Lorry crews, farm workshops and building sites need to raise a heavy axle or frame by hand, where there is no power or air. They need a portable 20 t hydraulic bottle jack that one person can carry, set under the load and work alone. It must go low, because a lorry with a flat tyre leaves little room. It stands on concrete, asphalt or a steel plate, often in rain and dirt, and stays in a vehicle locker between jobs. The gap up to the load has to be closed by hand before pumping starts. Users do stand on pump levers, so the jack must protect itself.

We plan 50,000 a year, sold under EN 1494. We are a lifting-equipment firm with machining, presswork, welding, heat treatment, painting and assembly. Regular suppliers cover iron, steel and aluminium castings, forgings, extrusions, plastic and rubber mouldings, sintered and cold-headed parts, springs, bar, tube and standard parts.

| Need | Target or limit |
|---|---|
| Rated load | 20 t (196 kN) |
| Proof load, no lasting deformation | 245 kN |
| Most that pumping can lift | below the proof load |
| Height, lowered | 240 mm at most |
| Lift by pumping | 120 mm at least |
| Gap closed by hand beforehand | 60 mm at least |
| Hand force at rated load | 400 N at most |
| Lift per stroke at rated load | 0.6 mm at least |
| Lowering speed at rated load | 0.15 m/s at most |
| Face under the load | 35 mm across at least |
| Mean pressure on the ground | 12 MPa at most |
| Mass with oil and lever | 11 kg at most |
| Locker space, jack | 190 × 190 × 270 mm |
| Locker space, pump lever as stowed | 320 mm long |
| Air temperature | −20 to 50 °C |
| Works cost | €30 at most |

## Design

**Getting 180 mm of reach out of a low jack**

The brief asks for 120 mm of pumped lift and 60 mm of gap closed by hand. One long ram could do both, but floor, piston, cap and saddle take about 80 mm that isn't stroke, even with a short guide, so 180 mm of ram would stand 260 mm high. The limit is 240. A second ram inside the first would have to fit a bore of about 37.5 mm, and 196 kN on that area is 177 MPa of oil. So I use one ram with a screw inside it. The ram gives 122 mm, the Tr36 × 3 screw 70 mm, and the closed jack is 238 mm high.

**Bore and plunger**

A 56 mm bore has 2463 mm² and works at 196,000 / 2463 = 79.6 MPa. A 50 mm bore would need 100 MPa, and would leave only 1.5 mm of shoulder round a 47 mm ram to stop it at the cap. A 63 mm bore would sweep 0.38 l, more than the oil space I can fit round its wider cylinder.

The plunger is squeezed between two targets. At 11 mm it carries 79.6 × 95 = 7.56 kN. The lever's fulcrum is 21 mm behind it, so the hand must make 7560 × 0.021 / 0.88 = 180 N·m, taking 12% for friction. With the hand 523 mm from the fulcrum that is 345 N. A 12 mm plunger needs 410 N. A 10 mm one lifts only 0.52 mm for the same 16.3 mm stroke, against 0.63 mm here.

**Pump linkage**

The lever's socket is pinned to the plunger and, behind it, to a pair of links. As the socket swings through about 51 degrees, the horizontal distance between its two pins shrinks by 6 mm. A fixed fulcrum would push the plunger sideways by that much. The links rock on a lug of the base instead, and the plunger runs straight. They are in tension on the working stroke, about 7.2 kN for the pair. The hand also lifts the plunger, so there is no return spring to pay for.

The socket is folded from 2 mm 16MnCr5, welded under the lever and carbonitrided. An 8 mm pin presses each cheek with 3780 / (8 × 2) = 236 MPa, and the lever tries to spread the front lips. The 5 mm links are stamped S355; the pins are headed from bolt steel.

The lever has to go into the locker, so it is two C45 tubes of 310 mm, 570 mm long when joined by a bayonet. Its socket end also has a notch that turns the release screw.

**One iron base for all the oil**

The base carries the load, holds cylinder and pump, and contains the valves. A steel block of 157 × 160 × 41 mm would weigh 8 kg, most of it to be cut away, and the cost target rules that out. I choose sand-cast ductile iron with 2 degrees of draft and 2 mm of stock where it is machined. The 120 × 160 mm plate spreads the load at about 10 MPa.

Every passage is a straight drilling. Suction runs 17 mm above the ground and delivery 6 mm, both entered from the pump's end and plugged. The valve insert is clamped under the pump barrel between copper washers and holds the 5 mm suction ball. The 5 mm delivery ball sits in the cylinder's floor, where the cylinder's foot overhangs it and keeps it in its pocket.

For lowering, an M10 × 1 screw frees a 6 mm ball. A quarter turn opens about 2.3 mm² round its seat, twice the area of the 1.2 mm throttle ahead of it, so the throttle sets the top speed: about 0.13 m/s with a discharge coefficient of 0.66. A 3 mm pin in the boss reaches into a groove of the screw and stops it after two turns; without it a careless user could unscrew it too far and lose oil.

A man's weight on the lever could pump twice the rating. A 3 mm ball on a 1.6 mm seat therefore opens from delivery to reservoir at 95.5 MPa, against 192 N of spring. It lies on the pump's side of the delivery ball, so a leak there cannot drop the load.

**Cylinder, ram and reservoir**

The cylinder is quenched and tempered 42CrMo4 tube, 72 mm outside, threaded and honed. At proof pressure the equivalent stress at the bore of its full wall is 1.73 × 99.5 × 36² / (36² − 28²) = 436 MPa. The ram is the same steel; its foot has 589 mm² and bears 416 MPa at proof. The screw's 32 mm neck bears 305 MPa. Cylinder and ram have 650 MPa or more of yield strength, the screw 900 MPa. The screw is forged with its 45 mm saddle, which has crossed grooves for grip. Screwed down, the saddle presses the ram's top with 547 MPa at proof; a 43 mm one would press it with 786 MPa.

Below the piston's flange sit an acetal back-up ring, a polyurethane cup, a 36 mm spacer, a sintered guide bush and a circlip. At 122 mm the cup uncovers a 1 mm port that spills the oil. The flange meets the cap 1.5 mm later.

The reservoir sees only a partial vacuum as the ram rises, so it is a deep-drawn shell of 2 mm steel. The cast cap screws down on the cylinder's rim and clamps the shell; that metal stop sets the squeeze of both packings at 0.4 mm in 2. Below the filler hole there is room for about 0.41 l, and the ram sweeps 0.30 l.

At 50,000 a year, heading suits the studs, pins, plunger, poppet and small screws; the handle is stamped from strip. Barrel, piston and valve insert are turned from bar, and the spacer is cut from tube. Balls, O-rings, back-up rings, circlip, set screws, split pins, grooved pins and filler plug are bought.

**Building it**

Plug the drillings. Fit the release valve with its stop pin and the overload valve, then the insert with its washers, the barrel, the delivery ball and the cylinder. Run the extension screw into the ram and stake its end, press in the piston, add the seal stack and slide the ram home. Rivet the studs to the handle and weld them to the shell. Lay on packing, shell and packing, and tighten the cap. Add plunger, links, socket and pins. Fill, bleed, proof test, then set and lock the overload valve.

**Check against the brief**

- Rated load: not shown yet. The main sections hold a central load, but the socket's lips and slit roots and the base's drillings and floor corner must be worked out at 196 kN too; on asphalt, to be tested.
- Proof load: missed locally. The main sections hold, but I expect slight yielding at the socket's lips and slit roots and at the base's drillings and floor corner. The socket needs thicker sheet and the base a stronger iron, both to be sized at 245 kN; they will cost more. The socket's core hardness must be checked on first samples. The cylinder's short undercuts, 3.4 mm thick below the top thread, would see 840 MPa as a long tube; how far the thicker wall beside them helps must be worked out, then tested.
- Most that pumping can lift: 235 kN by setting; to be tested. The valve can't help when someone stands on the lever at its lower stop; lever and socket have still to be sized for that.
- Lowered height: met, 238 mm with the handle folded.
- Pumped lift and gap: met, 122 and 70 mm.
- Hand force: met with a central load, 345 N against 400; not shown off centre. With 280 mm lever pieces and a short guide I estimate 430 N near full stroke with the load 10 mm off centre; the 310 mm pieces make that 430 × 463 / 523 = 381 N, and the longer guide should lower it. That is only 5% inside the limit and rests on my estimate, so the force must be measured. The higher fulcrum pin proposed below lengthens the arm, so the sum must also be redone with it.
- Lift per stroke: missed. The geometry gives 0.63 mm; pin play and oil compression leave about 0.53 mm at rated load. Swinging higher would drive the links' eyes into the plunger, so the extra stroke must come from a fulcrum pin set higher in the socket. A 20 mm stroke then gives 0.53 + 95 × 3.7 / 2463 = 0.67 mm; socket and links need reshaping to clear the barrel.
- Lowering speed: about 0.13 m/s; to be tested.
- Face under the load: met, 41.6 mm inside the chamfer.
- Ground pressure: met, about 10 MPa.
- Mass: met as drawn, about 10.6 kg filled; the thicker socket must fit into the 0.4 kg left, to be weighed.
- Locker: met, about 157 × 164 × 265 mm with the handle up; lever pieces 310 mm.
- Temperature and EN 1494: to be tested.
- Rain and dirt: open. Paint covers the outside and an O-ring wipes the ram, but ram and plunger run in bare steel; their rust protection has to be chosen and tried.
- Cost: not costed; the sum against €30 is due before release, with the thicker socket and stronger iron in it. The cast base, drawn shell, folded socket, headed small parts and missing return spring serve it.

The main trade-off is guidance. A jack 215 mm high with 135 mm of stroke would hold the ram over only 42 mm at the last stop, 0.9 of its diameter, and a rated load 10 mm off centre would press bush and cap with about 65 kN each. Twice the diameter would add 52 mm, and even with the stroke cut to 120 mm the jack would stand 252 mm high. So I use up the limits for some of that length: 238 mm of height and 122 mm of stroke give 42 + 23 + 13 = 78 mm of guide, for about 0.8 kg more. The forces then act 66 mm apart instead of 30, and fall to 65 × 30 / 66 = 30 kN.

The same load bends the screw. Under a Tr36 × 6 thread the neck could be only 28.8 mm, and would reach 650 MPa with the load about 4 mm off centre. The finer Tr36 × 3 leaves room for 32 mm, and I have the screw quenched and tempered to 900 MPa of yield; 10 mm off centre gives 244 + 609 = 853 MPa. Its foot is tempered softer, or the rim may crack when it is staked. The ram's wall then sees 317 + 330 = 647 MPa, only just inside its own yield, so the ram needs a harder temper too, to be fixed before release. The load must stand square and central. On timber the base's floor would come to the iron's yield at rated load, so soft ground needs a steel plate.

The model that follows doesn't have the thicker socket, the stronger iron or the longer pump stroke yet. All three hold up its release.

design.py (build123d, millimetres) builds the pieces and their assembly, and ends with product, the parts list, where each made piece names the folder of its shop programs. Its other words: bodies: what moves as one, the first standing still; joins: how the copies of a body hold; joints: a tree, each at 0 in the pose drawn; after: joints that move first; holds_by: the pair that keeps a setting, or hand, or load; flexible: thin and springy; stops: copies that meet at the end of a range; loops: pins that close a linkage; springs: their two ends; order: each copy with the way it comes from, and how far; show: about six seconds of the product at work; beside: lies by the product; carries: the load of its use; yearly: how many are made in a year; spec: the ratings, loads, sizes and flows of such a product; tolerances: datums, sizes and fits that matter, by piece. Part 1 of 2:

FILE: design.py
"""Hydraulic bottle jack, 20 t: 238 closed, 122 of stroke and 70 of screw; 80 MPa at its rated load."""

from functools import cache
from math import asin, atan2, cos, degrees, hypot, pi, radians, sin, sqrt, tan

from build123d import *


RATED = 196000  # newtons
CLOSED_H = 238
STROKE, OVERRUN, EXTENSION = 122, 1.5, 70  # the bypass port ends the stroke, and the cap stops the ram a little further on
FINE = 1.5  # pitch of the cylinder's and the barrel's tube threads
RELIEF = 2.5  # length of their reliefs
BUSH_PLAY, RAM_PLAY = 0.06, 0.16  # press fit and load swell the ram's foot by 0.08
EDGE = 0.3  # broken edges of turned pieces
STOCK, DRAFT = 2, 2  # on the castings: machining stock, degrees of draft

# Base
PLATE_W, PLATE_L, PLATE_T, PLATE_R = 120, 160, 6.5, 11
COLLAR_D, COLLAR_H = 118, 31.5
BLEND = 3
RIB_ANGLE, RIB_SLOPE, RIB_R, RIB_Z = 55, 23, 3, 17
ARCH_R, ARCH_Z, PAD_X = 11, 19, -61  # release boss and side pad
PUMP_X, BOSS_W, BOSS_H, BOSS_END, BOSS_R = 79, 31, 41, 95.5, 6
LUG_T, LUG_R = 8, 10
HUB_D, HUB_H, SUMP_Z, FLOOR_Z = 86, 40, 33.5, 16  # cylinder socket and reservoir floor
SEAT_Z, SEAT_W = 29.5, 4  # groove for the shell and its packing

# Oil passages and valves
PASSAGE, RISER = 5, 4  # cross drillings and upright ones
DELIVERY_Z, SUCTION_Z, SUMP_R, PICKUP_R = 6, 17, 47, 25
SUCTION_M, DELIVERY_M = 6, 8  # set screws, one diameter long, that shut the cross drillings
PLUG_THREAD = {SUCTION_M: 12, DELIVERY_M: 11}
PLUG_DRILL, PLUG_BALL, PLUG_SEAT = 6.8, 6, 13.8  # the ball that seals the delivery's
BALL_D, BALL_SEAT, BALL_POCKET = 5, 3, 6.4
BALL_LIFT, BALL_COVER = 1.3, 0.7  # an edge this far from a ball's centre ends its lift
PORT_D, PORT_Z, PORT_LEAD = 16, 13, 0.4
INSERT_D, INSERT_H, INSERT_WAIST, INSERT_BLEED = 15.9, 14.5, 13, 2.5
WASHER_D, WASHER_HOLE, WASHER_T = 15.8, 7, 1
BALL_UP = sqrt(BALL_D**2 - BALL_SEAT**2) / 2
POCKET_DEPTH = sqrt(BALL_D**2 / 4 - BALL_COVER**2) + BALL_LIFT + BALL_UP
INSERT_Z = PORT_Z + WASHER_T
INSERT_OFFSET = WASHER_HOLE / 2 - BALL_COVER

# Release screw; depths run inward from the boss's face
RELEASE_Y, RELEASE_Z, RELEASE_TILT, RELEASE_OUT = -68, 19.5, 15, 15
STEM_D, LUG_SPAN, LUG_W, LUG_H = 11, 22, 4, 4
RELEASE_M, RELEASE_PITCH, RELEASE_TURNS = 10, 1, 1.5
GLAND_DEPTH, RELEASE_THREAD, RELEASE_SEAT = 14, 22.5, 30
STOP_PIN_D, STOP_PIN_L, STOP_PIN_R, STOP_PIN_DEPTH, STOP_TURNS = 3, 8, 3.6, 3.4, 2  # pin in the boss that ends the screw's way out; its tip is STOP_PIN_R from the axis
THROTTLE_D, THROTTLE_Z = 1.2, 13  # lets the rated load sink at 0.13 m/s at most
RELEASE_BALL, CHAMBER_D, NOSE_D = 6, 7, 5.5
RELEASE_BALL_AT = RELEASE_SEAT - sqrt(RELEASE_BALL**2 - RISER**2) / 2
RELEASE_TIP = RELEASE_BALL_AT - RELEASE_BALL / 2

# Overload valve, from the pump's delivery back to the reservoir; lengths run outward from the delivery passage
OVERLOAD_SET = 1.2  # it opens at this multiple of the rated load
OVERLOAD_X, OVERLOAD_SEAT, OVERLOAD_FACE, OVERLOAD_R, SPILL_ANGLE = 46, 6.5, 52, 10, 17
OVERLOAD_HOLE, OVERLOAD_BALL, OVERLOAD_LIFT = 1.6, 3, 1
SPRING_D, SPRING_WIRE, SPRING_COILS, SPRING_L = 10, 2, 7, 23
POPPET_D, POPPET_T, POPPET_STEM, POPPET_NOSE, DIMPLE = 10.4, 2, 5.6, 1.5, 1.6
ADJUSTER_M, ADJUSTER_PITCH, ADJUSTER_L, ADJUSTER_THREAD = 12, 1, 17, 8.5
ADJUSTER_BORE, ADJUSTER_GLAND, KEY_AF, KEY_DEPTH = 13, 10.5, 5, 4
OVERLOAD_BALL_AT = OVERLOAD_SEAT + sqrt(OVERLOAD_BALL**2 - OVERLOAD_HOLE**2) / 2
SPRING_AT = OVERLOAD_BALL_AT + OVERLOAD_BALL / sqrt(2) - DIMPLE + POPPET_NOSE + POPPET_T
ADJUSTER_AT = SPRING_AT + SPRING_L

# Shell, cap and carry handle
SHELL_D, SHELL_T, SHELL_TOP, SHOULDER_R, SHOULDER_Z = 106, 2, 203, 36, 175
PACKING_T, PACKING_SET = 2, 1.6  # free and squeezed
FILLER_D, FILLER_Z = 8, 140
LABEL_W, LABEL_H, LABEL_T, LABEL_Z = 68, 95, 0.3, 54
CAP_D, CAP_RIM, CAP_TOP, CAP_HEX, CAP_CORNER, CAP_CHAMFER = 79, 209.5, 218, 64, 6, (8.5, 4.9)
SKIRT_D, SKIRT_Z, CAP_M, WIPER_Z, VENT_D = 73, 188.5, 65, 206.5, 2
HANDLE_W, HANDLE_T, HANDLE_R, HANDLE_H, STUD_Z = 18, 2.5, 4, 94, 171
STUD_D, STUD_HOLE, STUD_COLLAR, STUD_GAP, STUD_HEAD, STUD_DOME = 6, 6.3, 10, 2, 8.5, 2
SHELL_Z = SEAT_Z + PACKING_SET
CAP_Z = SHELL_TOP + PACKING_SET
NECK_D = SKIRT_D + 0.4
SEAT_D = SHELL_D - 2 * SHELL_T - 0.8
BASE_PACKING_D, CAP_PACKING_D = SHELL_D + 2, CAP_D + 0.5
HANDLE_X = SHELL_D / 2 + STUD_GAP + 0.2

# Cylinder, ram and extension screw
BORE, CYLINDER_D, FOOT_M, SPIGOT_D, SPIGOT_H, FOOT_THREAD = 56, 72, 70, 66, 9, 15.5
BYPASS_D, MOUTH, MOUTH_H, SLOT_W, SLOT_H = 1, 1.5, 4.5, 6, 2.5
RAM_D, RAM_TOP, RAM_LEAD = 47, 226, 3.5
RAM_BORE, RAM_SEAT, SEAT_H, NUT_H, NUT_MOUTH = 37.5, 38, 14, 42, 37.2
PISTON_D, PISTON_T, PISTON_STEM, PISTON_FOOT, PISTON_NOSE = 55.7, 5.5, 40, 35, 3
GUIDE_Z, GUIDE_H, GUIDE_RECESS, GUIDE_LEAD, FLUTE_R, FLUTES = 0.5, 11, 47.5, (0.3, 1), 1.5, 4
SPACER_D, SPACER_HOLE, SPACER_H = 44, 35.4, 36  # between guide bush and cup
CUP_H, CUP_LIP, LIP_Z, CUP_RING_T = 7, 0.6, 1, 2
CLIP_GROOVE, CLIP_SLOT, CLIP_T = 33, 1.6, 1.5  # DIN 471, 35 mm
SADDLE_D, SADDLE_EDGE, SADDLE_CHAMFER, GROOVE_DEPTH, GROOVE_R = 45, 0.4, (1.7, 2.5), 3.2, 2
SCREW_D, LEAD, SCREW_CORE, NUT_CORE, THREAD_TIP = 36, 3, 32.5, 33, 1.15  # ISO 2904 Tr36x3
SCREW_NECK, NECK_H, NECK_R, RIM_BORE, RIM_H, FLARE = 32, 9, 2, 28.2, 4, 1.8
PRESSURE = RATED / (pi / 4 * BORE**2)
SADDLE_H = CLOSED_H - RAM_TOP
CUP_Z = GUIDE_Z + GUIDE_H + SPACER_H + 0.5
PISTON_H = CUP_Z + CUP_H + CUP_RING_T + PISTON_T
RAM_L = RAM_TOP - FLOOR_Z - PISTON_H
CYLINDER_L = PISTON_H + STROKE + OVERRUN
STOP_Z = FLOOR_Z + CYLINDER_L
BYPASS_Z = STROKE + CUP_Z + LIP_Z
CYLINDER_SHOULDER = BYPASS_Z - RELIEF / 2
FLARE_AT = NUT_H + EXTENSION - RIM_H * (NUT_CORE - SCREW_NECK) / 2 / FLARE
RAMP, THREAD_Z = 2, -3  # chamfer at the thread's ends, and the height of its groove on the +x side

# Pump
BARREL_M, BARREL_TOP, BARREL_HEX, BARREL_CORNERS, HEX_H, BARREL_THREAD = 18, 74.5, 19, 21, 11, 15
PLUNGER_D, PLUNGER_Z, PLUNGER_HEAD = 11, 31, 9
EYE_D, EYE_BLEND = 21, 1.5  # the plunger's eye, between the cheeks
GLAND_D, GLAND_Z, GLAND_W, BACKUP_T = 7.8, 2.5, 4, 1.3
BARREL_EDGE = (BARREL_CORNERS - BARREL_HEX) / 2
BARREL_Z = INSERT_Z + INSERT_H + WASHER_T
BARREL_L = BARREL_TOP - BARREL_Z

# Socket, about the plunger's pin, and its links
SOCKET_BORE, SOCKET_T, SOCKET_AXIS, SOCKET_FRONT, SOCKET_REAR, SOCKET_TILT = 22.5, 2, 23.5, -28, 32, 3.5
PIN_Z, CHEEK_GAP, CHEEK_FRONT, CHEEK_R, FOLD_R = 85.5, 11.4, -8.5, 4, 3
THROAT_ANGLE, KINK_ANGLE = 66, 38  # slope at which the sides leave the bore, and their further turn under the lever; steep, to give the slits' roots room
LIP_W, SEAM, NOSE_ANGLE, NOSE_L, NOSE_TOP, NOSE_Z = 8, 0.1, 55, 3.5, 11.5, -8
LIP_ROOT_R, CHEEK_ROOT_R = 2.5, 7  # roots of the slits between nose and cheeks
ARM_Y, ARM_Z = 21, 1
SWING = 56  # degrees on the links, until the cheeks' heels meet the barrel
LINK_L, LINK_LEAN, LINK_T, LINK_EYE, LINK_WAIST = 70, 5, 5, 18, 14
JOGGLE, JOGGLE_ANGLE, JOGGLE_R, JOGGLE_Z = 4.5, 20, 10, 19
PIN_D, PIN_HOLE, PIN_HEAD, PIN_K, PIN_END, COTTER_D, SHORT_PIN, LONG_PIN = 8, 8.2, 10.5, 2.2, 3, 2, 20, 24
PLUNGER_L = PIN_Z + PLUNGER_HEAD - PLUNGER_Z
SOCKET_AT = Location((PUMP_X, 0, PIN_Z), (SOCKET_TILT, 0, 0))
UPPER_PIN = (SOCKET_AT * Pos(0, ARM_Y, ARM_Z)).position
LOWER_PIN = UPPER_PIN + LINK_L * Vector(0, sin(radians(LINK_LEAN)), -cos(radians(LINK_LEAN)))

# Lever, in two lengths of cold-drawn tube
LEVER_D, LEVER_WALL, GRIP_D, GRIP_WALL = 24, 3.5, 18, 3
LEVER_L, TENON_D, TENON_L = 310, 16.6, 50
END_D, END_L = SOCKET_BORE - 0.7, SOCKET_REAR - SOCKET_FRONT + 2  # the end that goes into the socket, with room for the paint
CATCH_D, CATCH_L, CATCH_SLOT, CATCH_IN, CATCH_TURN, CATCH_FLOOR = 4, 8, 5, 8, 4.5, 2.5  # bayonet: ISO 8746 pin, and its slot
NOTCH_W, NOTCH_L = LUG_W + 1, LUG_H + 2

UP = (Align.CENTER, Align.CENTER, Align.MIN)
POINT = tan(radians(31))  # slope of a 118 degree drill point
RELEASE = Location((0, RELEASE_Y, RELEASE_Z), (90 - RELEASE_TILT, 0, 0))
RELEASE_STOP = RELEASE * Location((0, STOP_PIN_R + STOP_PIN_L, -STOP_PIN_DEPTH), (-90, 0, 0))
OVERLOAD = Location((OVERLOAD_X, 0, DELIVERY_Z), (RELEASE_TILT - 90, 0, 0))
OVERLOAD_MOUTH = OVERLOAD * Pos(0, 0, OVERLOAD_FACE)
DELIVERY_X = BORE / 2 - BALL_COVER
PICKUP_AT = (-RELEASE_Y - PICKUP_R) / cos(radians(RELEASE_TILT))


def turned(*points):
    """Half section about z, from (radius, z) points."""
    with BuildSketch(Plane.XZ) as section:
        Polygon(*points, align=None)
    return section.sketch


def groove(outer, root, z, width):
    """Points of a square groove that is centred on z, going up."""
    return (outer / 2, z - width / 2), (root / 2, z - width / 2), (root / 2, z + width / 2), (outer / 2, z + width / 2)


def drilled(d, depth):
    """A drilled hole down from z = 0, with its point."""
    with BuildPart() as hole:
        revolve(turned((0, 2), (d / 2, 2), (d / 2, -depth), (0, -depth - POINT * d / 2)))
    return hole.part


def seat_depth(edge, d, seat):
    """Depth to which a drill d goes for its point to leave a seat at the depth edge."""
    return edge - POINT * (d - seat) / 2


def folded(start, way, thickness, *steps):
    """Section of bent sheet along its middle: a length runs straight, (inside radius, degrees) bends to the left."""
    with BuildSketch() as section:
        with BuildLine():
            for step in steps:
                if isinstance(step, tuple):
                    edge = JernArc(start, way, step[0] + thickness / 2, step[1])
                else:
                    edge = PolarLine(start, step, direction=way)
                start, way = edge @ 1, edge % 1
        trace(line_width=thickness)
    return section.sketch


def arch(radius, lean, leg):
    """A round top on two legs that spread by lean degrees."""
    with BuildSketch() as outline:
        with BuildLine():
            top = CenterArc((0, 0), radius, lean, 180 - 2 * lean)
            left, right = PolarLine(top @ 1, leg, direction=top % 1), PolarLine(top @ 0, leg, direction=-(top % 0))
            Line(left @ 1, right @ 1)
        make_face()
    return outline.sketch


def above(edges, z):
    return [edge for edge in edges if edge.center().Z > z]


def arched_boss(face):
    """A boss that stands out of the collar toward -y and ends at the plane face."""
    with BuildPart() as boss:
        with BuildSketch(Plane.XZ.offset(50)):
            with Locations((0, ARCH_Z)):
                add(arch(ARCH_R, DRAFT, COLLAR_H))
        extrude(amount=30)
        split(bisect_by=Plane.XY.offset(-STOCK))
        split(bisect_by=face, keep=Keep.BOTTOM)
        fillet(above(boss.faces().sort_by(Axis.Y)[0].edges(), 3), 1.2)
    return boss.part


def overload_boss():
    """Stands out of the collar behind the pump"""
    with BuildPart() as boss:
        with BuildSketch(Plane.XZ.offset(-BOSS_W / 4)):
            with Locations((OVERLOAD_X, ARCH_Z)):
                add(arch(OVERLOAD_R, DRAFT, COLLAR_H))
        extrude(amount=-OVERLOAD_FACE)
        split(bisect_by=Plane.XY.offset(-STOCK))
        split(bisect_by=Plane(OVERLOAD_MOUTH), keep=Keep.BOTTOM)
    return boss.part


def rib():
    with BuildPart() as gusset:
        with BuildSketch(Plane((COLLAR_D / 2, 0, RIB_Z), (0, 1, 0), (1, 0, -tan(radians(RIB_SLOPE))))):
            add(arch(RIB_R, 12, COLLAR_H))
        extrude(amount=40, both=True)
        with Locations((COLLAR_D / 2 + 13, 0, -STOCK)):
            Box(40, 30, COLLAR_H, align=UP, mode=Mode.INTERSECT)
    return gusset.part


@cache
def base_casting():
    """The base as cast, with stock on its underside and on the tops of hub and pump boss."""
    parting = Plane.XY.offset(-STOCK)
    with BuildPart() as plate:
        with BuildSketch(parting):
            RectangleRounded(PLATE_W, PLATE_L, PLATE_R)
        extrude(amount=PLATE_T + STOCK, taper=3)
        fillet(plate.edges().group_by(Axis.Z)[-1], 2)
    with BuildPart() as lug:
        with BuildSketch(Plane.YZ.offset(PUMP_X)):
            with Locations((LOWER_PIN.Y, LOWER_PIN.Z)):
                add(arch(LUG_R, DRAFT, COLLAR_H))
            with Locations((LOWER_PIN.Y, LOWER_PIN.Z + LUG_R)):
                Rectangle(LOWER_PIN.Y - 12, 2 * COLLAR_H, align=Align.MAX)
        extrude(amount=LUG_T, both=True)
        with BuildSketch(Plane.XZ):
            with Locations((PUMP_X, -STOCK)):
                Trapezoid(LUG_T + 0.5, BOSS_H, 88.8, align=(Align.CENTER, Align.MIN))
        extrude(amount=-PLATE_L, mode=Mode.INTERSECT)
    with BuildPart() as base:
        with BuildSketch(parting) as plan:  # collar, and the bridge to the pump
            Circle(COLLAR_D / 2)
            Rectangle(PUMP_X, BOSS_W, align=(Align.MIN, Align.CENTER))
            fillet(plan.vertices().filter_by(lambda v: 0 < v.X < PUMP_X - 1 and abs(v.Y) > 1), 4)
        extrude(amount=COLLAR_H + STOCK, taper=DRAFT)
        fillet(base.edges().group_by(Axis.Z)[-1].filter_by(lambda e: e.center().X < PUMP_X - 5), 1.5)
        with BuildSketch(parting) as plan:  # pump boss
            with Locations((PUMP_X, 0)):
                Circle(BOSS_W / 2)
                Rectangle(BOSS_END - PUMP_X, BOSS_W, align=(Align.MIN, Align.CENTER))
            fillet(plan.vertices().group_by(Axis.X)[-1], 11)
        extrude(amount=BOSS_H + 2 * STOCK, taper=DRAFT)
        fillet(above(base.edges(Select.NEW), COLLAR_H - 1), 2)
        fillet(base.edges().group_by(Axis.Z)[-1], BOSS_R)
        add(arched_boss(Plane(RELEASE)))
        fillet(above(base.edges(Select.NEW), 3), 2)
        for angle in (RIB_ANGLE, 180 - RIB_ANGLE, -RIB_ANGLE, RIB_ANGLE - 180):
            add(rib(), rotation=(0, 0, angle))
            fillet(above(base.edges(Select.NEW), 3), BLEND)
        add(plate.part)
        fillet(above(base.edges(Select.NEW), 0.01 - STOCK), BLEND)
        add(arched_boss(Plane((0, PAD_X, 0), (1, 0, 0), (0, -1, tan(radians(1.5))))), rotation=(0, 0, -90))
        add(lug.part)
        add(overload_boss())
        with BuildSketch(Plane.XZ) as hub:  # reservoir floor and hub
            top, slope = HUB_H + STOCK, tan(radians(2 * DRAFT))
            Polygon((0, SEAT_Z), (SEAT_D / 2 + 1.5, SEAT_Z), (SEAT_D / 2 + 1, SUMP_Z), (HUB_D / 2, SUMP_Z),
                    (HUB_D / 2 - slope * (top - SUMP_Z), top), (0, top), align=None)
            fillet(hub.vertices().sort_by_distance((HUB_D / 2, SUMP_Z))[0], 1.5)
        revolve()
    return base.part


# Drilled holes of the base: place, diameter, depth
TOP_HOLES = {
    "suction riser": (Pos(SUMP_R, 0, SUMP_Z), RISER, SUMP_Z - SUCTION_Z),
    "return riser": (Pos(0, -SUMP_R, SUMP_Z), RISER, SUMP_Z - RELEASE_Z + (-RELEASE_Y - SUMP_R) * tan(radians(RELEASE_TILT))),
    "overload riser": (Rot(0, 0, SPILL_ANGLE) * Pos(SUMP_R, 0, SUMP_Z), RISER, SUMP_Z - DELIVERY_Z - ADJUSTER_M / 2),
    "release pick-up": (Pos(0, -PICKUP_R, FLOOR_Z), RISER, seat_depth(FLOOR_Z - THROTTLE_Z, RISER, THROTTLE_D)),
    "pump outlet": (Pos(PUMP_X - 1, 0, PORT_Z), RISER, PORT_Z - DELIVERY_Z),
    "delivery pocket": (Pos(DELIVERY_X, 0, FLOOR_Z), BALL_POCKET, seat_depth(POCKET_DEPTH, BALL_POCKET, BALL_SEAT)),
    "delivery seat": (Pos(DELIVERY_X, 0, FLOOR_Z), BALL_SEAT, FLOOR_Z - DELIVERY_Z),
}
SUCTION, DELIVERY = (Location((BOSS_END, 0, z), (0, 90, 0)) for z in (SUCTION_Z, DELIVERY_Z))
PLUG_HOLES = {
    SUCTION_M: (SUCTION, PASSAGE, BOSS_END - SUMP_R),
    DELIVERY_M: (DELIVERY, PLUG_DRILL, seat_depth(PLUG_SEAT, PLUG_DRILL, PASSAGE)),
}
SIDE_HOLES = {
    "delivery passage": (DELIVERY, PASSAGE, BOSS_END - DELIVERY_X),
    "release chamber": (RELEASE, CHAMBER_D, seat_depth(RELEASE_SEAT, CHAMBER_D, RISER)),
    "release passage": (RELEASE, RISER, PICKUP_AT),
    "release stop": (RELEASE_STOP, STOP_PIN_D, STOP_PIN_L),
}
FINE_HOLES = {
    "throttle": (Pos(0, -PICKUP_R, THROTTLE_Z), THROTTLE_D, THROTTLE_Z - RELEASE_Z + PICKUP_AT * sin(radians(RELEASE_TILT)) - 1),
    "overload seat": (OVERLOAD * Pos(0, 0, OVERLOAD_SEAT), OVERLOAD_HOLE, OVERLOAD_SEAT - 1),
}
PLUG_BALL_AT = PLUG_SEAT - sqrt(PLUG_BALL**2 - PASSAGE**2) / 2
PORT_THREAD = BARREL_Z - 2.5
PORT_STEP = PORT_THREAD - 2 * FINE
SPRING_ROOM = seat_depth(OVERLOAD_FACE - OVERLOAD_SEAT, ADJUSTER_M - ADJUSTER_PITCH, OVERLOAD_HOLE)
ADJUSTER_TAP = OVERLOAD_FACE - ADJUSTER_AT + 3 * ADJUSTER_PITCH

def make_base():
    with BuildPart() as base:
        add(base_casting())
        split(bisect_by=Plane.XY)
        top = HUB_H + STOCK
        revolve(turned((0, FLOOR_Z), (SPIGOT_D / 2, FLOOR_Z), (SPIGOT_D / 2, FLOOR_Z + SPIGOT_H - 1.5),
                       (SPIGOT_D / 2 + 0.6, FLOOR_Z + SPIGOT_H), (FOOT_M / 2 + 0.2, FLOOR_Z + SPIGOT_H),
                       (FOOT_M / 2 + 0.2, FLOOR_Z + SPIGOT_H + RELIEF), (FOOT_M / 2, FLOOR_Z + SPIGOT_H + RELIEF),
                       (FOOT_M / 2, HUB_H), (HUB_D / 2 + 1, HUB_H), (HUB_D / 2 + 1, top), (0, top)), mode=Mode.SUBTRACT)
        with BuildSketch(Plane.XY.offset(SEAT_Z)):  # the shell's seat
            Circle(SEAT_D / 2 + SEAT_W)
            Circle(SEAT_D / 2, mode=Mode.SUBTRACT)
        extrude(amount=10, mode=Mode.SUBTRACT)
        with Locations((PUMP_X, 0, BOSS_H)):  # pump port
            Box(BOSS_W + 6, BOSS_W + 6, 2 * STOCK, align=UP, mode=Mode.SUBTRACT)
            CounterSinkHole(BARREL_M / 2, BARREL_M / 2 + 1, BOSS_H - PORT_THREAD, 90)
            CounterBoreHole(PORT_D / 2, (BARREL_M - FINE) / 2, BOSS_H - PORT_STEP, BOSS_H - PORT_Z)
        with Locations((PUMP_X, 0, PORT_STEP - PORT_LEAD)):  # lead-in for the insert's O-ring
            Cone(PORT_D / 2, (BARREL_M - FINE) / 2, PORT_LEAD, align=UP, mode=Mode.SUBTRACT)
        add(OVERLOAD_MOUTH * drilled(ADJUSTER_M - ADJUSTER_PITCH, SPRING_ROOM), mode=Mode.SUBTRACT)
        with Locations(OVERLOAD_MOUTH):
            CounterSinkHole(ADJUSTER_BORE / 2, ADJUSTER_BORE / 2 + 0.6, ADJUSTER_GLAND, 90)
            Hole(ADJUSTER_M / 2, ADJUSTER_TAP)
        with Locations(RELEASE):
            CounterSinkHole(STEM_D / 2, STEM_D / 2 + 0.6, GLAND_DEPTH, 90)
            CounterBoreHole((RELEASE_M - RELEASE_PITCH) / 2, RELEASE_M / 2, RELEASE_THREAD, RELEASE_THREAD + 2)
        for place, d, depth in (TOP_HOLES | PLUG_HOLES | SIDE_HOLES | FINE_HOLES).values():
            add(place * drilled(d, depth), mode=Mode.SUBTRACT)
        for size, (place, _, _) in PLUG_HOLES.items():
            with Locations(place):
                Hole(size / 2, PLUG_THREAD[size])
        with Locations(Location(LOWER_PIN, (0, 90, 0))):
            Hole(PIN_HOLE / 2, LUG_T)
    return base.part


SPIGOT_FIT = SPIGOT_D - 0.06
BYPASS = Location((0, CAP_M / 2, BYPASS_Z), (-90, 0, 0))
FOOT_RING = (SPIGOT_D - 3.2, 3.5, GLAND_W)  # groove for O-ring and back-up ring: root, height, width
FOOT_L = SPIGOT_H + FOOT_THREAD + RELIEF


def make_cylinder():
    """The bypass port ends the stroke. The slots in the rim take the driver, and vent the room above the piston"""
    outer, foot, top, spigot = CYLINDER_D / 2, FOOT_M / 2, CAP_M / 2, SPIGOT_FIT
    with BuildPart() as cylinder:
        revolve(turned((BORE / 2, 0), (spigot / 2 - 0.4, 0), (spigot / 2, 0.4), *groove(spigot, *FOOT_RING),
                       (spigot / 2, SPIGOT_H + 1), (foot - 1, SPIGOT_H + 1), (foot, SPIGOT_H + 2), (foot, FOOT_L), (outer, FOOT_L + outer - foot),
                       (outer, CYLINDER_SHOULDER), (top - 1.1, CYLINDER_SHOULDER), (top - 1.1, CYLINDER_SHOULDER + RELIEF),
                       (top, CYLINDER_SHOULDER + RELIEF), (top, CYLINDER_L - 1), (top - 1, CYLINDER_L),
                       (BORE / 2 + MOUTH, CYLINDER_L), (BORE / 2, CYLINDER_L - MOUTH_H)))
        with Locations(BYPASS):
            Hole(BYPASS_D / 2, CAP_M - BORE)
        with Locations((0, 0, CYLINDER_L - SLOT_H)):
            Box(CYLINDER_D, SLOT_W, SLOT_H, align=UP, mode=Mode.SUBTRACT)
    return cylinder.part


def dome(inset):
    """The space inside the shell's outer face, less inset, with its top still closed."""
    with BuildPart() as space:
        Cylinder(SHELL_D / 2 - inset, SHOULDER_Z + SHOULDER_R - SHELL_Z - inset, align=UP)
        fillet(space.edges().sort_by(Axis.Z)[-1], SHOULDER_R - inset)
    return space.part


def make_shell():
    with BuildPart() as shell:
        add(dome(0))
        add(dome(SHELL_T), mode=Mode.SUBTRACT)
        split(bisect_by=Plane.XY.offset(SHELL_TOP - SHELL_Z), keep=Keep.BOTTOM)
        Cylinder(NECK_D / 2, SHELL_TOP, align=UP, mode=Mode.SUBTRACT)
        with Locations(Location((0, SHELL_D / 2, FILLER_Z - SHELL_Z), (-90, 0, 0))):  # filler hole
            Hole(FILLER_D / 2, 2 * SHELL_T)
    return shell.part


def ring(outside, hole, thickness):
    with BuildPart() as flat:
        with BuildSketch():
            Circle(outside / 2)
            Circle(hole / 2, mode=Mode.SUBTRACT)
        extrude(amount=thickness)
    return flat.part


def make_base_packing():
    return ring(BASE_PACKING_D, SEAT_D, PACKING_T)


def make_cap_packing():
    return ring(CAP_PACKING_D, SKIRT_D, PACKING_T)


def make_label():
    """Self-adhesive film; its print is left off."""
    half = degrees(LABEL_W / SHELL_D)
    with BuildPart() as label:
        with BuildSketch(Plane.XZ.rotated((0, 0, -90 - half))):
            with Locations((SHELL_D / 2, 0)):
                Rectangle(LABEL_T, LABEL_H, align=Align.MIN)
        revolve(revolution_arc=2 * half)
    return label.part


CAP_L, CAP_FLANGE, CAP_STOP = CAP_TOP - CAP_Z, CAP_RIM - CAP_Z, STOP_Z - CAP_Z
CAP_FOOT = SKIRT_Z - CAP_Z
WIPER = (RAM_D + 4, WIPER_Z - CAP_Z, 3.3)  # O-ring groove: root, height, width
CAP_CORED = CAP_M - 2 * STOCK - 2
VENT = Location((0, SKIRT_D / 2, CAP_STOP - RELIEF / 2), (-90, 0, 0))


def cap_casting():
    """The cap as cast; the spanner flats and the top of the flange stay so."""
    foot, roof, rim, skirt, cored = CAP_FOOT - STOCK, CAP_STOP - STOCK, CAP_D / 2 + STOCK, SKIRT_D / 2 + STOCK, CAP_CORED / 2
    with BuildPart() as cap:
        with BuildSketch(Plane.XZ) as section:
            Polygon((0, CAP_FLANGE), (0, roof), (cored - 0.6, roof), (cored, foot), (skirt - 0.4, foot), (skirt, -STOCK),
                    (rim - 0.3, -STOCK), (rim, CAP_FLANGE), align=None)
            fillet(section.vertices().filter_by(lambda v: cored - 1 < v.X < rim - 1 and v.Y > foot + 1), 2)
        revolve()
        with BuildSketch(Plane.XY.offset(CAP_FLANGE)) as plan:
            RegularPolygon(CAP_HEX / 2, 6, major_radius=False, rotation=30)
            fillet(plan.vertices(), CAP_CORNER)
        extrude(amount=CAP_L - CAP_FLANGE + STOCK, taper=DRAFT)
        fillet(cap.faces().filter_by(Plane.XY).sort_by(Axis.Z)[-2].inner_wires()[0].edges(), 2)
    return cap.part


def make_cap():
    """Tightened on the cylinder's rim, which also sets the squeeze of both packings"""
    bore, thread, flange, (wide, high) = RAM_D / 2, CAP_M / 2, CAP_D / 2, CAP_CHAMFER
    with BuildPart() as cap:
        add(cap_casting())
        revolve(turned((bore, CAP_L), *groove(RAM_D, *WIPER)[::-1], (bore, CAP_STOP + 0.5), (bore + 0.5, CAP_STOP), (thread + 0.2, CAP_STOP),
                       (thread + 0.2, CAP_STOP - RELIEF), (thread, CAP_STOP - RELIEF), (thread, CAP_FOOT), (SKIRT_D / 2 - 0.8, CAP_FOOT),
                       (SKIRT_D / 2, CAP_FOOT + 0.8), (SKIRT_D / 2, 0), (flange, 0), (flange, CAP_FLANGE - 0.5),
                       (flange - 1, CAP_FLANGE + 0.5), (flange, CAP_L - high), (flange - wide, CAP_L)), mode=Mode.INTERSECT)
        with Locations(VENT):
            Hole(VENT_D / 2, SKIRT_D - CAP_M - 3)
    return cap.part


def make_handle():
    leg = HANDLE_H - HANDLE_T - HANDLE_R + HANDLE_W / 2
    with BuildPart() as handle:
        with BuildSketch(Plane.XZ):
            add(folded((HANDLE_X + HANDLE_T / 2, -HANDLE_W / 2), (0, 1), HANDLE_T,
                       leg, (HANDLE_R, 90), 2 * (HANDLE_X - HANDLE_R), (HANDLE_R, 90), leg))
        extrude(amount=HANDLE_W, both=True)
        with BuildSketch(Plane.YZ):
            Circle(HANDLE_W / 2)
            Rectangle(HANDLE_W, HANDLE_H + 1, align=(Align.CENTER, Align.MIN))
            Circle(STUD_HOLE / 2, mode=Mode.SUBTRACT)
        extrude(amount=SHELL_D, both=True, mode=Mode.INTERSECT)
    return handle.part


STUD_GRIP = STUD_GAP + HANDLE_T + 0.4


def make_handle_stud():
    """The collar is welded to the shell; the dome is upset over the handle."""
    with BuildPart() as stud:
        with BuildSketch(Plane.XZ):
            with BuildLine():
                Polyline((0, STUD_GRIP + STUD_DOME), (0, 0), (STUD_COLLAR / 2, 0), (STUD_COLLAR / 2, STUD_GAP),
                         (STUD_D / 2, STUD_GAP), (STUD_D / 2, STUD_GRIP), (STUD_HEAD / 2, STUD_GRIP))
                TangentArc((0, STUD_GRIP + STUD_DOME), (STUD_HEAD / 2, STUD_GRIP), tangent=(1, 0))
            make_face()
        revolve()
    return stud.part


def thread_turns(root, crest, z, count):
    """Turns of the trapezoidal groove, from z downward."""
    wide = THREAD_TIP / 2 + abs(crest - root) / 2 * tan(radians(15))
    with BuildPart() as turn:
        section = turned((root / 2, -THREAD_TIP / 2), (crest / 2, -wide), (crest / 2, wide), (root / 2, THREAD_TIP / 2))
        sweep(section, Edge.make_helix(LEAD, LEAD, root / 2), is_frenet=True)
    return [Pos(0, 0, z - k * LEAD) * turn.part for k in range(count)]


def make_ram():
    """Built down from its top face."""
    outer = (RAM_D - RAM_PLAY) / 2
    with BuildPart() as ram:
        revolve(turned((NUT_MOUTH / 2, 0), (outer - 1.3, 0), (outer, -RAM_LEAD), (outer, EDGE - RAM_L), (outer - EDGE, -RAM_L),
                       (RAM_SEAT / 2 + EDGE, -RAM_L), (RAM_SEAT / 2, EDGE - RAM_L), (RAM_SEAT / 2, SEAT_H + 2 - RAM_L),
                       (RAM_BORE / 2, SEAT_H + 2 - RAM_L), (RAM_BORE / 2, -NUT_H), (NUT_CORE / 2, -NUT_H), (NUT_CORE / 2, -2)))
        for turn in thread_turns(SCREW_D + 0.5, NUT_CORE - 0.6, THREAD_Z + LEAD / 2, NUT_H // LEAD + 2):
            add(turn, mode=Mode.SUBTRACT)
    return ram.part


def make_extension_screw(flare=FLARE):
    """Built about the saddle's underside. The rim at its foot is staked out by flare inside the ram"""
    core, major, saddle = SCREW_NECK / 2, SCREW_D / 2, SADDLE_D / 2
    with BuildPart() as screw:
        with BuildSketch(Plane.XZ) as section:
            Polygon((0, SADDLE_H), (0, -FLARE_AT), (core, -FLARE_AT), (major, RAMP - FLARE_AT), (major, -NECK_H - RAMP), (core, -NECK_H),
                    (core, 0), (saddle - SADDLE_EDGE, 0), (saddle, SADDLE_EDGE), (saddle, SADDLE_H - SADDLE_CHAMFER[1]),
                    (saddle - SADDLE_CHAMFER[0], SADDLE_H), align=None)
            fillet(section.vertices().sort_by_distance((core, 0))[0], NECK_R)
        revolve()
        for turn in thread_turns(SCREW_CORE, SCREW_D + 0.6, THREAD_Z - LEAD, int(FLARE_AT // LEAD) + 1):
            add(turn, mode=Mode.SUBTRACT)
        end = -FLARE_AT - RIM_H
        revolve(turned((RIM_BORE / 2, -FLARE_AT), (RIM_BORE / 2 + 1.13 * flare, end), (core + flare, end), (core, -FLARE_AT)))
        for plane in (Plane.XZ, Plane.YZ):  # crossed grooves
            with BuildSketch(plane):
                with Locations(Location((0, SADDLE_H - GROOVE_DEPTH + GROOVE_R), 180)):
                    add(arch(GROOVE_R, 45, 2 * GROOVE_DEPTH))
            extrude(amount=SADDLE_D, both=True, mode=Mode.SUBTRACT)
    return screw.part


PISTON_FIT, PISTON_FOOT_FIT = RAM_SEAT + 0.06, PISTON_FOOT - 0.04
CLIP_Z = PISTON_NOSE + CLIP_SLOT


def make_piston():
    """Pressed into the ram's foot; its flange backs the seal and stops against the cap"""
    foot, stem, step = PISTON_FOOT_FIT, PISTON_STEM / 2, GUIDE_Z + GUIDE_H + SPACER_H
    with BuildPart() as piston:
        revolve(turned((0, 0), (foot / 2 - 0.5, 0), (foot / 2, 0.5), *groove(foot, CLIP_GROOVE, CLIP_Z - CLIP_SLOT / 2, CLIP_SLOT),
                       (foot / 2, step), (stem - 0.4, step), (stem, step + 0.8),
                       (stem, PISTON_H - PISTON_T), (PISTON_D / 2, PISTON_H - PISTON_T), (PISTON_D / 2, PISTON_H),
                       (PISTON_FIT / 2, PISTON_H), (PISTON_FIT / 2, PISTON_H + SEAT_H - 1.5),
                       (PISTON_FIT / 2 - 0.5, PISTON_H + SEAT_H), (0, PISTON_H + SEAT_H)))
    return piston.part


GUIDE_D, RECESS_H = BORE - BUSH_PLAY, CLIP_Z - GUIDE_Z
GUIDE_FACE = [(GUIDE_D / 2 - GUIDE_LEAD[0], 0), (GUIDE_D / 2, GUIDE_LEAD[1]),
              (GUIDE_D / 2, GUIDE_H - GUIDE_LEAD[1]), (GUIDE_D / 2 - GUIDE_LEAD[0], GUIDE_H)]


def guide_outline(outside):
    with BuildSketch() as outline:
        Circle(outside / 2)
        with PolarLocations(BORE / 2, FLUTES, 180 / FLUTES):
            Circle(FLUTE_R, mode=Mode.SUBTRACT)
    return outline.sketch


def make_guide_bush():
    """Runs in the oil below the cup, as far from the cap as it can; the flutes let the oil through to the cup"""
    with BuildPart() as bush:
        extrude(guide_outline(BORE), amount=GUIDE_H)
        revolve(turned((PISTON_FOOT / 2, GUIDE_H), (PISTON_FOOT / 2, RECESS_H), (GUIDE_RECESS / 2, RECESS_H), (GUIDE_RECESS / 2, 0), *GUIDE_FACE),
                mode=Mode.INTERSECT)
    return bush.part


def make_guide_spacer():
    """Keeps the guide bush far below the cap, and the cup in its place"""
    return ring(SPACER_D, SPACER_HOLE, SPACER_H)


def make_cup_seal():
    """Drawn free, with its lips toward the pressure"""
    inner, outer = PISTON_STEM / 2, BORE / 2
    middle = (inner + outer) / 2
    with BuildPart() as cup:
        with BuildSketch(Plane.XZ) as section:
            Polygon((inner, CUP_H), (inner, 4), (inner - CUP_LIP, LIP_Z), (inner + 0.2, 0), (inner + 1.8, 0), (middle - 1.2, 4),
                    (middle + 1.2, 4), (outer - 1.8, 0), (outer - 0.2, 0), (outer + CUP_LIP, LIP_Z), (outer, 4), (outer, CUP_H), align=None)
            fillet(section.vertices().sort_by_distance((middle, 4))[:2], 1)
        revolve()
    return cup.part


def make_barrel():
    round_, corner = BARREL_M / 2, BARREL_CORNERS / 2
    with BuildPart() as barrel:
        revolve(turned((PLUNGER_D / 2, 0), (round_ - 1.1, 0), (round_, 1.1), (round_, BARREL_L - HEX_H - 2), (corner, BARREL_L - HEX_H),
                       (corner, BARREL_L - BARREL_EDGE), (BARREL_HEX / 2, BARREL_L), (PLUNGER_D / 2 + 0.5, BARREL_L), (PLUNGER_D / 2, BARREL_L - 0.9)))
        with BuildSketch():
            RegularPolygon(BARREL_HEX / 2, 6, major_radius=False)
        extrude(amount=BARREL_L, mode=Mode.INTERSECT)
    return barrel.part


PLUNGER_FIT, EYE_Z = PLUNGER_D - 0.04, PIN_Z - PLUNGER_Z


def make_plunger():
    """Its eye is a ball with two flats and a flat top"""
    r = PLUNGER_FIT / 2
    with BuildPart() as plunger:
        with BuildSketch(Plane.XZ) as section:
            Polygon((0, 0), (r - 0.5, 0), (r, 0.5), *groove(PLUNGER_FIT, GLAND_D, GLAND_Z + GLAND_W / 2, GLAND_W), (r, EYE_Z), (0, EYE_Z), align=None)
            with Locations((0, EYE_Z)):
                Circle(EYE_D / 2)
            Rectangle(EYE_D, PLUNGER_L, align=Align.MIN, mode=Mode.INTERSECT)
            fillet(section.vertices().sort_by_distance((r, EYE_Z - PLUNGER_HEAD))[0], EYE_BLEND)
        revolve()
        Box(PLUNGER_D, 2 * EYE_D, 2 * PLUNGER_L, align=UP, mode=Mode.INTERSECT)
        with Locations(Location((0, 0, EYE_Z), (0, 90, 0))):
            Hole(PIN_HOLE / 2, PLUNGER_D)
    return plunger.part


INLET = (INSERT_WAIST, SUCTION_Z - INSERT_Z, 3)  # grooves: root, height, width
INSERT_RING = (PORT_D - 2.4, 7.6, 2.1)
INSERT_HOLES = {
    "ball pocket": (Pos(INSERT_OFFSET, 0, INSERT_H), BALL_POCKET, seat_depth(POCKET_DEPTH, BALL_POCKET, BALL_SEAT)),
    "seat": (Pos(INSERT_OFFSET, 0, INSERT_H), BALL_SEAT, INSERT_H - INLET[1] + 1),
    "outlet": (Pos(-INSERT_OFFSET, 0, INSERT_H), INSERT_BLEED, INSERT_H + 1),
    "inlet": (Location((INSERT_WAIST / 2, 0, INLET[1]), (0, 90, 0)), INSERT_BLEED, INSERT_WAIST / 2 - INSERT_OFFSET),
}


def make_valve_insert():
    """Holds the suction ball, and leads the pumped oil down past it"""
    r = INSERT_D / 2
    with BuildPart() as insert:
        revolve(turned((0, 0), (r - EDGE, 0), (r, EDGE), *groove(INSERT_D, *INLET), *groove(INSERT_D, *INSERT_RING),
                       (r, INSERT_H - EDGE), (r - EDGE, INSERT_H), (0, INSERT_H)))
        for place, d, depth in INSERT_HOLES.values():
            add(place * drilled(d, depth), mode=Mode.SUBTRACT)
    return insert.part


def make_valve_washer():
    return ring(WASHER_D, WASHER_HOLE, WASHER_T)


STEM_FIT = STEM_D - 0.3
STEM_RING = (STEM_D - 2.4, -9, 2.1)  # O-ring groove: root, height, width
STOP_WAY = STOP_TURNS * RELEASE_PITCH

STOP_GROOVE = (2 * STOP_PIN_R - 0.6, -STOP_PIN_DEPTH - (STOP_WAY - 0.5) / 2, STOP_PIN_D + STOP_WAY + 0.5)  # for the stop pin
STEM_THREAD = (1 - GLAND_DEPTH, 2 - RELEASE_THREAD)

def release_shank(thread):
    """Points of the release screw from its tip to its stem, with the diameter thread where it is threaded."""
    nose, blank, (top, end) = NOSE_D / 2, (RELEASE_M - 0.65 * RELEASE_PITCH) / 2, STEM_THREAD
    return [(0, -RELEASE_TIP), (nose - EDGE, -RELEASE_TIP), (nose, EDGE - RELEASE_TIP), (nose, end - 2), (blank, end),
            *[(thread / 2, end), (thread / 2, top)] * (thread > 2 * blank), (blank, top), (blank, top + 1), (STEM_FIT / 2, top + 2)]


def release_head():
    with BuildSketch() as head:
        RectangleRounded(LUG_SPAN, LUG_W, 0.8)
        Circle(STEM_D / 2)
        fillet(head.vertices().filter_by(lambda v: abs(v.X) < STEM_D / 2), 2.5)
    return head.sketch


def make_release_screw():
    """Built about the boss's face; the lever's notch turns it by its two lugs."""
    with BuildPart() as screw:
        revolve(turned(*release_shank(RELEASE_M), *groove(STEM_FIT, *STEM_RING), *groove(STEM_FIT, *STOP_GROOVE),
                       (STEM_FIT / 2, RELEASE_OUT), (0, RELEASE_OUT)))
        with BuildSketch(Plane.XY.offset(RELEASE_OUT)):
            add(release_head())
        extrude(amount=-LUG_H)
    return screw.part


def poppet_profile():
    """From the spring's seat at z = 0."""
    stem, flange, nose, top = POPPET_STEM / 2, POPPET_D / 2, -POPPET_T - POPPET_NOSE, SPRING_L - OVERLOAD_LIFT
    return [(0, nose + DIMPLE), (DIMPLE, nose), (stem - 0.5, nose), (stem, -POPPET_T), (flange - EDGE, -POPPET_T), (flange, EDGE - POPPET_T),
            (flange, 0), (stem, 0), (stem, top - 0.5), (stem - 0.5, top), (0, top)]


def make_poppet():
    """Holds the overload ball in its dimple; its stem guides the spring and ends the lift"""
    with BuildPart() as poppet:
        revolve(turned(*poppet_profile()))
    return poppet.part


def make_overload_spring():
    return ring(SPRING_D, SPRING_D - 2 * SPRING_WIRE, SPRING_L)


ADJUSTER_RING = (ADJUSTER_BORE - 2.4, ADJUSTER_L - 3, 2.1)  # O-ring groove: root, height, width
ADJUSTER_HEAD, ADJUSTER_BLANK = ADJUSTER_BORE - 0.1, ADJUSTER_M - 0.65 * ADJUSTER_PITCH
ADJUSTER_NECK = [(ADJUSTER_BLANK / 2, ADJUSTER_THREAD + 1.5), (ADJUSTER_HEAD / 2, ADJUSTER_THREAD + 2.5)]


def make_adjusting_screw():
    """Set on the test stand and locked with sealant"""
    with BuildPart() as screw:
        revolve(turned((0, 0), (ADJUSTER_M / 2, 0), (ADJUSTER_M / 2, ADJUSTER_THREAD), (ADJUSTER_BLANK / 2, ADJUSTER_THREAD), *ADJUSTER_NECK,
                       *groove(ADJUSTER_HEAD, *ADJUSTER_RING), (ADJUSTER_HEAD / 2, ADJUSTER_L), (0, ADJUSTER_L)))
        with BuildSketch(Plane.XY.offset(ADJUSTER_L)):
            RegularPolygon(KEY_AF / 2, 6, major_radius=False)
        extrude(amount=-KEY_DEPTH, mode=Mode.SUBTRACT)
    return screw.part


def cheek_depth(y):
    """The cheeks' lower edge lies flat on the barrel, a coat of paint apart, when the socket is down."""
    return (PIN_Z - BARREL_TOP - 0.1) / cos(radians(SOCKET_TILT)) + y * tan(radians(SOCKET_TILT))


def run_in(slope, gap):
    """How far a side runs on from the bore at slope, to turn down gap from the other side; and the height at which it is upright."""
    s, c, bend = sin(radians(slope)), cos(radians(slope)), FOLD_R + SOCKET_T
    run = (SOCKET_BORE / 2 * s - bend * (1 - s) - gap / 2) / c
    return run, SOCKET_AXIS - (SOCKET_BORE / 2 + bend) * c - run * s


CHEEK_RUN, CHEEK_TOP = run_in(THROAT_ANGLE, CHEEK_GAP)
LIP_RUN, LIP_TOP = run_in(THROAT_ANGLE - KINK_ANGLE, SEAM)
KINK_RUN = (SOCKET_BORE / 2 - FOLD_R) * tan(radians(KINK_ANGLE / 2))
WRAP = (SOCKET_BORE / 2, THROAT_ANGLE - 180)
CHEEK_FOLDS = [WRAP, CHEEK_RUN, (FOLD_R, 90 - THROAT_ANGLE)]
LIP_FOLDS = [WRAP, KINK_RUN, (FOLD_R, -KINK_ANGLE), KINK_RUN + LIP_RUN, (FOLD_R, 90 - THROAT_ANGLE + KINK_ANGLE)]
LIP_REAR = SOCKET_FRONT + LIP_W
SLIT_ROOT = Vector(0, 0, SOCKET_AXIS) + Vector(0, 0, -(SOCKET_BORE + SOCKET_T) / 2).rotate(Axis.Y, -THROAT_ANGLE)


def make_socket():
    """One blank, wrapped round the lever, with two cheeks for the pins. In front its sides close under the lever and are welded down the nose.
    The weld also fills the groove between the lips, 3 deep over their whole width; its bead isn't drawn, simplified
    Slits part the nose from the cheeks"""
    with BuildPart() as socket:
        for front, rear, folds in ((SOCKET_FRONT, LIP_REAR, [*LIP_FOLDS, LIP_TOP - NOSE_Z]), (LIP_REAR, CHEEK_FRONT, [WRAP]),
                                   (CHEEK_FRONT, SOCKET_REAR, [*CHEEK_FOLDS, 2 * SOCKET_AXIS])):
            with BuildSketch(Plane.XZ.offset(-front)):
                add(folded((0, SOCKET_AXIS + (SOCKET_BORE + SOCKET_T) / 2), (1, 0), SOCKET_T, *folds))
            extrude(amount=front - rear)
        with BuildSketch(Plane.XY.offset(NOSE_Z)):  # the nose flares toward the cheek
            add(folded(((SEAM + SOCKET_T) / 2, LIP_REAR), (0, 1), SOCKET_T, SOCKET_T, (FOLD_R, -NOSE_ANGLE), NOSE_L))
        extrude(amount=NOSE_TOP - NOSE_Z)
        with BuildSketch(Plane.YZ) as outline:
            Polygon((SOCKET_FRONT, 2 * SOCKET_AXIS), (SOCKET_FRONT, NOSE_Z), (CHEEK_FRONT, NOSE_Z), (CHEEK_FRONT, -cheek_depth(CHEEK_FRONT)),
                    (SOCKET_REAR, -cheek_depth(SOCKET_REAR)), (SOCKET_REAR, 2 * SOCKET_AXIS), align=None)
            fillet(outline.vertices().filter_by(lambda v: v.Y < 0 and v.X != CHEEK_FRONT), CHEEK_R)
            with Locations((LIP_REAR, LIP_TOP - SOCKET_T / 2)):  # bend relief
                Rectangle(SOCKET_T, NOSE_TOP - LIP_TOP + SOCKET_T, align=Align.MIN, mode=Mode.SUBTRACT)
            with Locations((0, 0), (ARM_Y, ARM_Z)):
                Circle(PIN_HOLE / 2, mode=Mode.SUBTRACT)
        extrude(amount=SOCKET_BORE, mode=Mode.INTERSECT)
        for y, radius in ((LIP_REAR, LIP_ROOT_R), (CHEEK_FRONT, CHEEK_ROOT_R)):
            fillet(socket.edges().sort_by_distance(SLIT_ROOT + (0, y, 0))[0], radius)
        mirror(about=Plane.YZ)
    return socket.part


def link_outline(length):
    with BuildSketch() as outline:
        with Locations((0, 0), (0, length)):
            Circle(LINK_EYE / 2)
        Rectangle(LINK_WAIST, length, align=(Align.CENTER, Align.MIN))
        fillet(outline.vertices().filter_by(lambda v: abs(abs(v.X) - LINK_WAIST / 2) < 0.01), LINK_EYE / 2)
    return outline.sketch


JOGGLE_SLOPE = (JOGGLE - (2 * JOGGLE_R + LINK_T) * (1 - cos(radians(JOGGLE_ANGLE)))) / sin(radians(JOGGLE_ANGLE))


def make_link():
    """The two links meet in the socket and spread round the base's lug."""
    with BuildPart() as link:
        with BuildSketch(Plane.XZ):
            add(folded((JOGGLE + LINK_T / 2, -LINK_EYE), (0, 1), LINK_T,
                       LINK_EYE + JOGGLE_Z, (JOGGLE_R, JOGGLE_ANGLE), JOGGLE_SLOPE, (JOGGLE_R, -JOGGLE_ANGLE), LINK_L))
        extrude(amount=LINK_EYE, both=True)
        with BuildSketch(Plane.YZ):
            add(link_outline(LINK_L))
            with Locations((0, 0), (0, LINK_L)):
                Circle(PIN_HOLE / 2, mode=Mode.SUBTRACT)
        extrude(amount=LINK_EYE, both=True, mode=Mode.INTERSECT)
    return link.part


def pin_profile(length):
    r, head = PIN_D / 2, PIN_HEAD / 2
    return [(0, -length), (r - 0.6, -length), (r, 1 - length), (r, 0), (head, 0), (head, PIN_K - 0.7), (head - 0.7, PIN_K), (0, PIN_K)]


def make_pin(length):
    with BuildPart() as pin:
        revolve(turned(*pin_profile(length)))
        with Locations(Location((0, 0, PIN_END - length), (0, 90, 0))):
            Hole(COTTER_D / 2, PIN_D)
    return pin.part


CATCH = Location((0, LEVER_D / 2, LEVER_L - TENON_L + CATCH_IN), (-90, 0, 0))


def make_lever_tube():
    """Goes into the socket up to its shoulder; its notch fits the release screw"""
    bore, end, outer = LEVER_D / 2 - LEVER_WALL, END_D / 2, LEVER_D / 2
    with BuildPart() as tube:
        with BuildSketch(Plane.XZ) as section:
            Polygon((bore, 0), (end - 0.5, 0), (end, 0.5), (end, END_L), (outer, END_L), (outer, LEVER_L), (bore, LEVER_L), align=None)
            fillet(section.vertices().sort_by_distance((end, END_L))[0], 0.8)
        revolve()
        Box(2 * LEVER_D, NOTCH_W, NOTCH_L, align=UP, mode=Mode.SUBTRACT)
        with Locations(CATCH):
            Hole(CATCH_D / 2, 2 * LEVER_WALL)
    return tube.part


def make_lever_grip():
    """Its tenon slips into the lever tube and locks on the pin there with a twist"""
    bore, outer, tenon = GRIP_D / 2 - GRIP_WALL, GRIP_D / 2, TENON_D / 2
    with BuildPart() as tube:
        revolve(turned((bore, 0), (tenon - 0.5, 0), (tenon, 0.5), (tenon, TENON_L), (outer, TENON_L), (outer, LEVER_L), (bore, LEVER_L)))
        with BuildSketch(Plane.XZ.offset(-CATCH_FLOOR)):
            SlotCenterPoint((0, 0), (0, CATCH_IN), CATCH_SLOT)
            SlotCenterPoint((CATCH_TURN / 2, CATCH_IN), (CATCH_TURN, CATCH_IN), CATCH_SLOT)
        extrude(amount=-GRIP_D, mode=Mode.SUBTRACT)
    return tube.part


# Bought parts
def make_o_ring(bore, cord):
    with BuildPart() as o_ring:
        Torus((bore + cord) / 2, cord / 2)
    return o_ring.part


def make_backup_ring(outside, hole, thickness):
    with BuildPart() as backup:
        add(ring(outside, hole, thickness))
        with Locations(Location((outside / 2, 0, thickness / 2), (25, 0, 0))):  # scarf cut
            Box(outside, 6 * thickness, 0.1, mode=Mode.SUBTRACT)
    return backup.part


def make_grooved_pin():
    with BuildPart() as pin:
        with BuildSketch(Plane.XZ):
            with BuildLine():
                Polyline((0, 2.4), (0, -CATCH_L), (CATCH_D / 2 - 0.5, -CATCH_L), (CATCH_D / 2, 1.2 - CATCH_L), (CATCH_D / 2, 0), (3.5, 0))
                TangentArc((0, 2.4), (3.5, 0), tangent=(1, 0))
            make_face()
        revolve()
    return pin.part


def make_release_stop():
    """Built down from its outer end."""
    r = STOP_PIN_D / 2
    with BuildPart() as pin:
        revolve(turned((0, -STOP_PIN_L), (r - EDGE, -STOP_PIN_L), (r, EDGE - STOP_PIN_L), (r, -EDGE), (r - EDGE, 0), (0, 0)))
    return pin.part


def make_ball(d):
    with BuildPart() as ball:
        Sphere(d / 2)
    return ball.part


def make_set_screw(d):
    with BuildPart() as plug:
        Cylinder(d / 2, d, align=(Align.CENTER, Align.CENTER, Align.MAX))
        chamfer(plug.edges().sort_by(Axis.Z)[0], 0.6)
        with BuildSketch():
            RegularPolygon(d / 4, 6, major_radius=False)
        extrude(amount=-2.3, mode=Mode.SUBTRACT)
    return plug.part


def make_filler_plug():
    neck = FILLER_D / 2 + 0.5
    with BuildPart() as plug:
        revolve(turned((0, 3), (5.5, 3), (7, 1.5), (7, 0), (neck, 0), (neck, -SHELL_T), (neck + 0.7, -SHELL_T - 0.7), (3, -7), (0, -7)))
    return plug.part
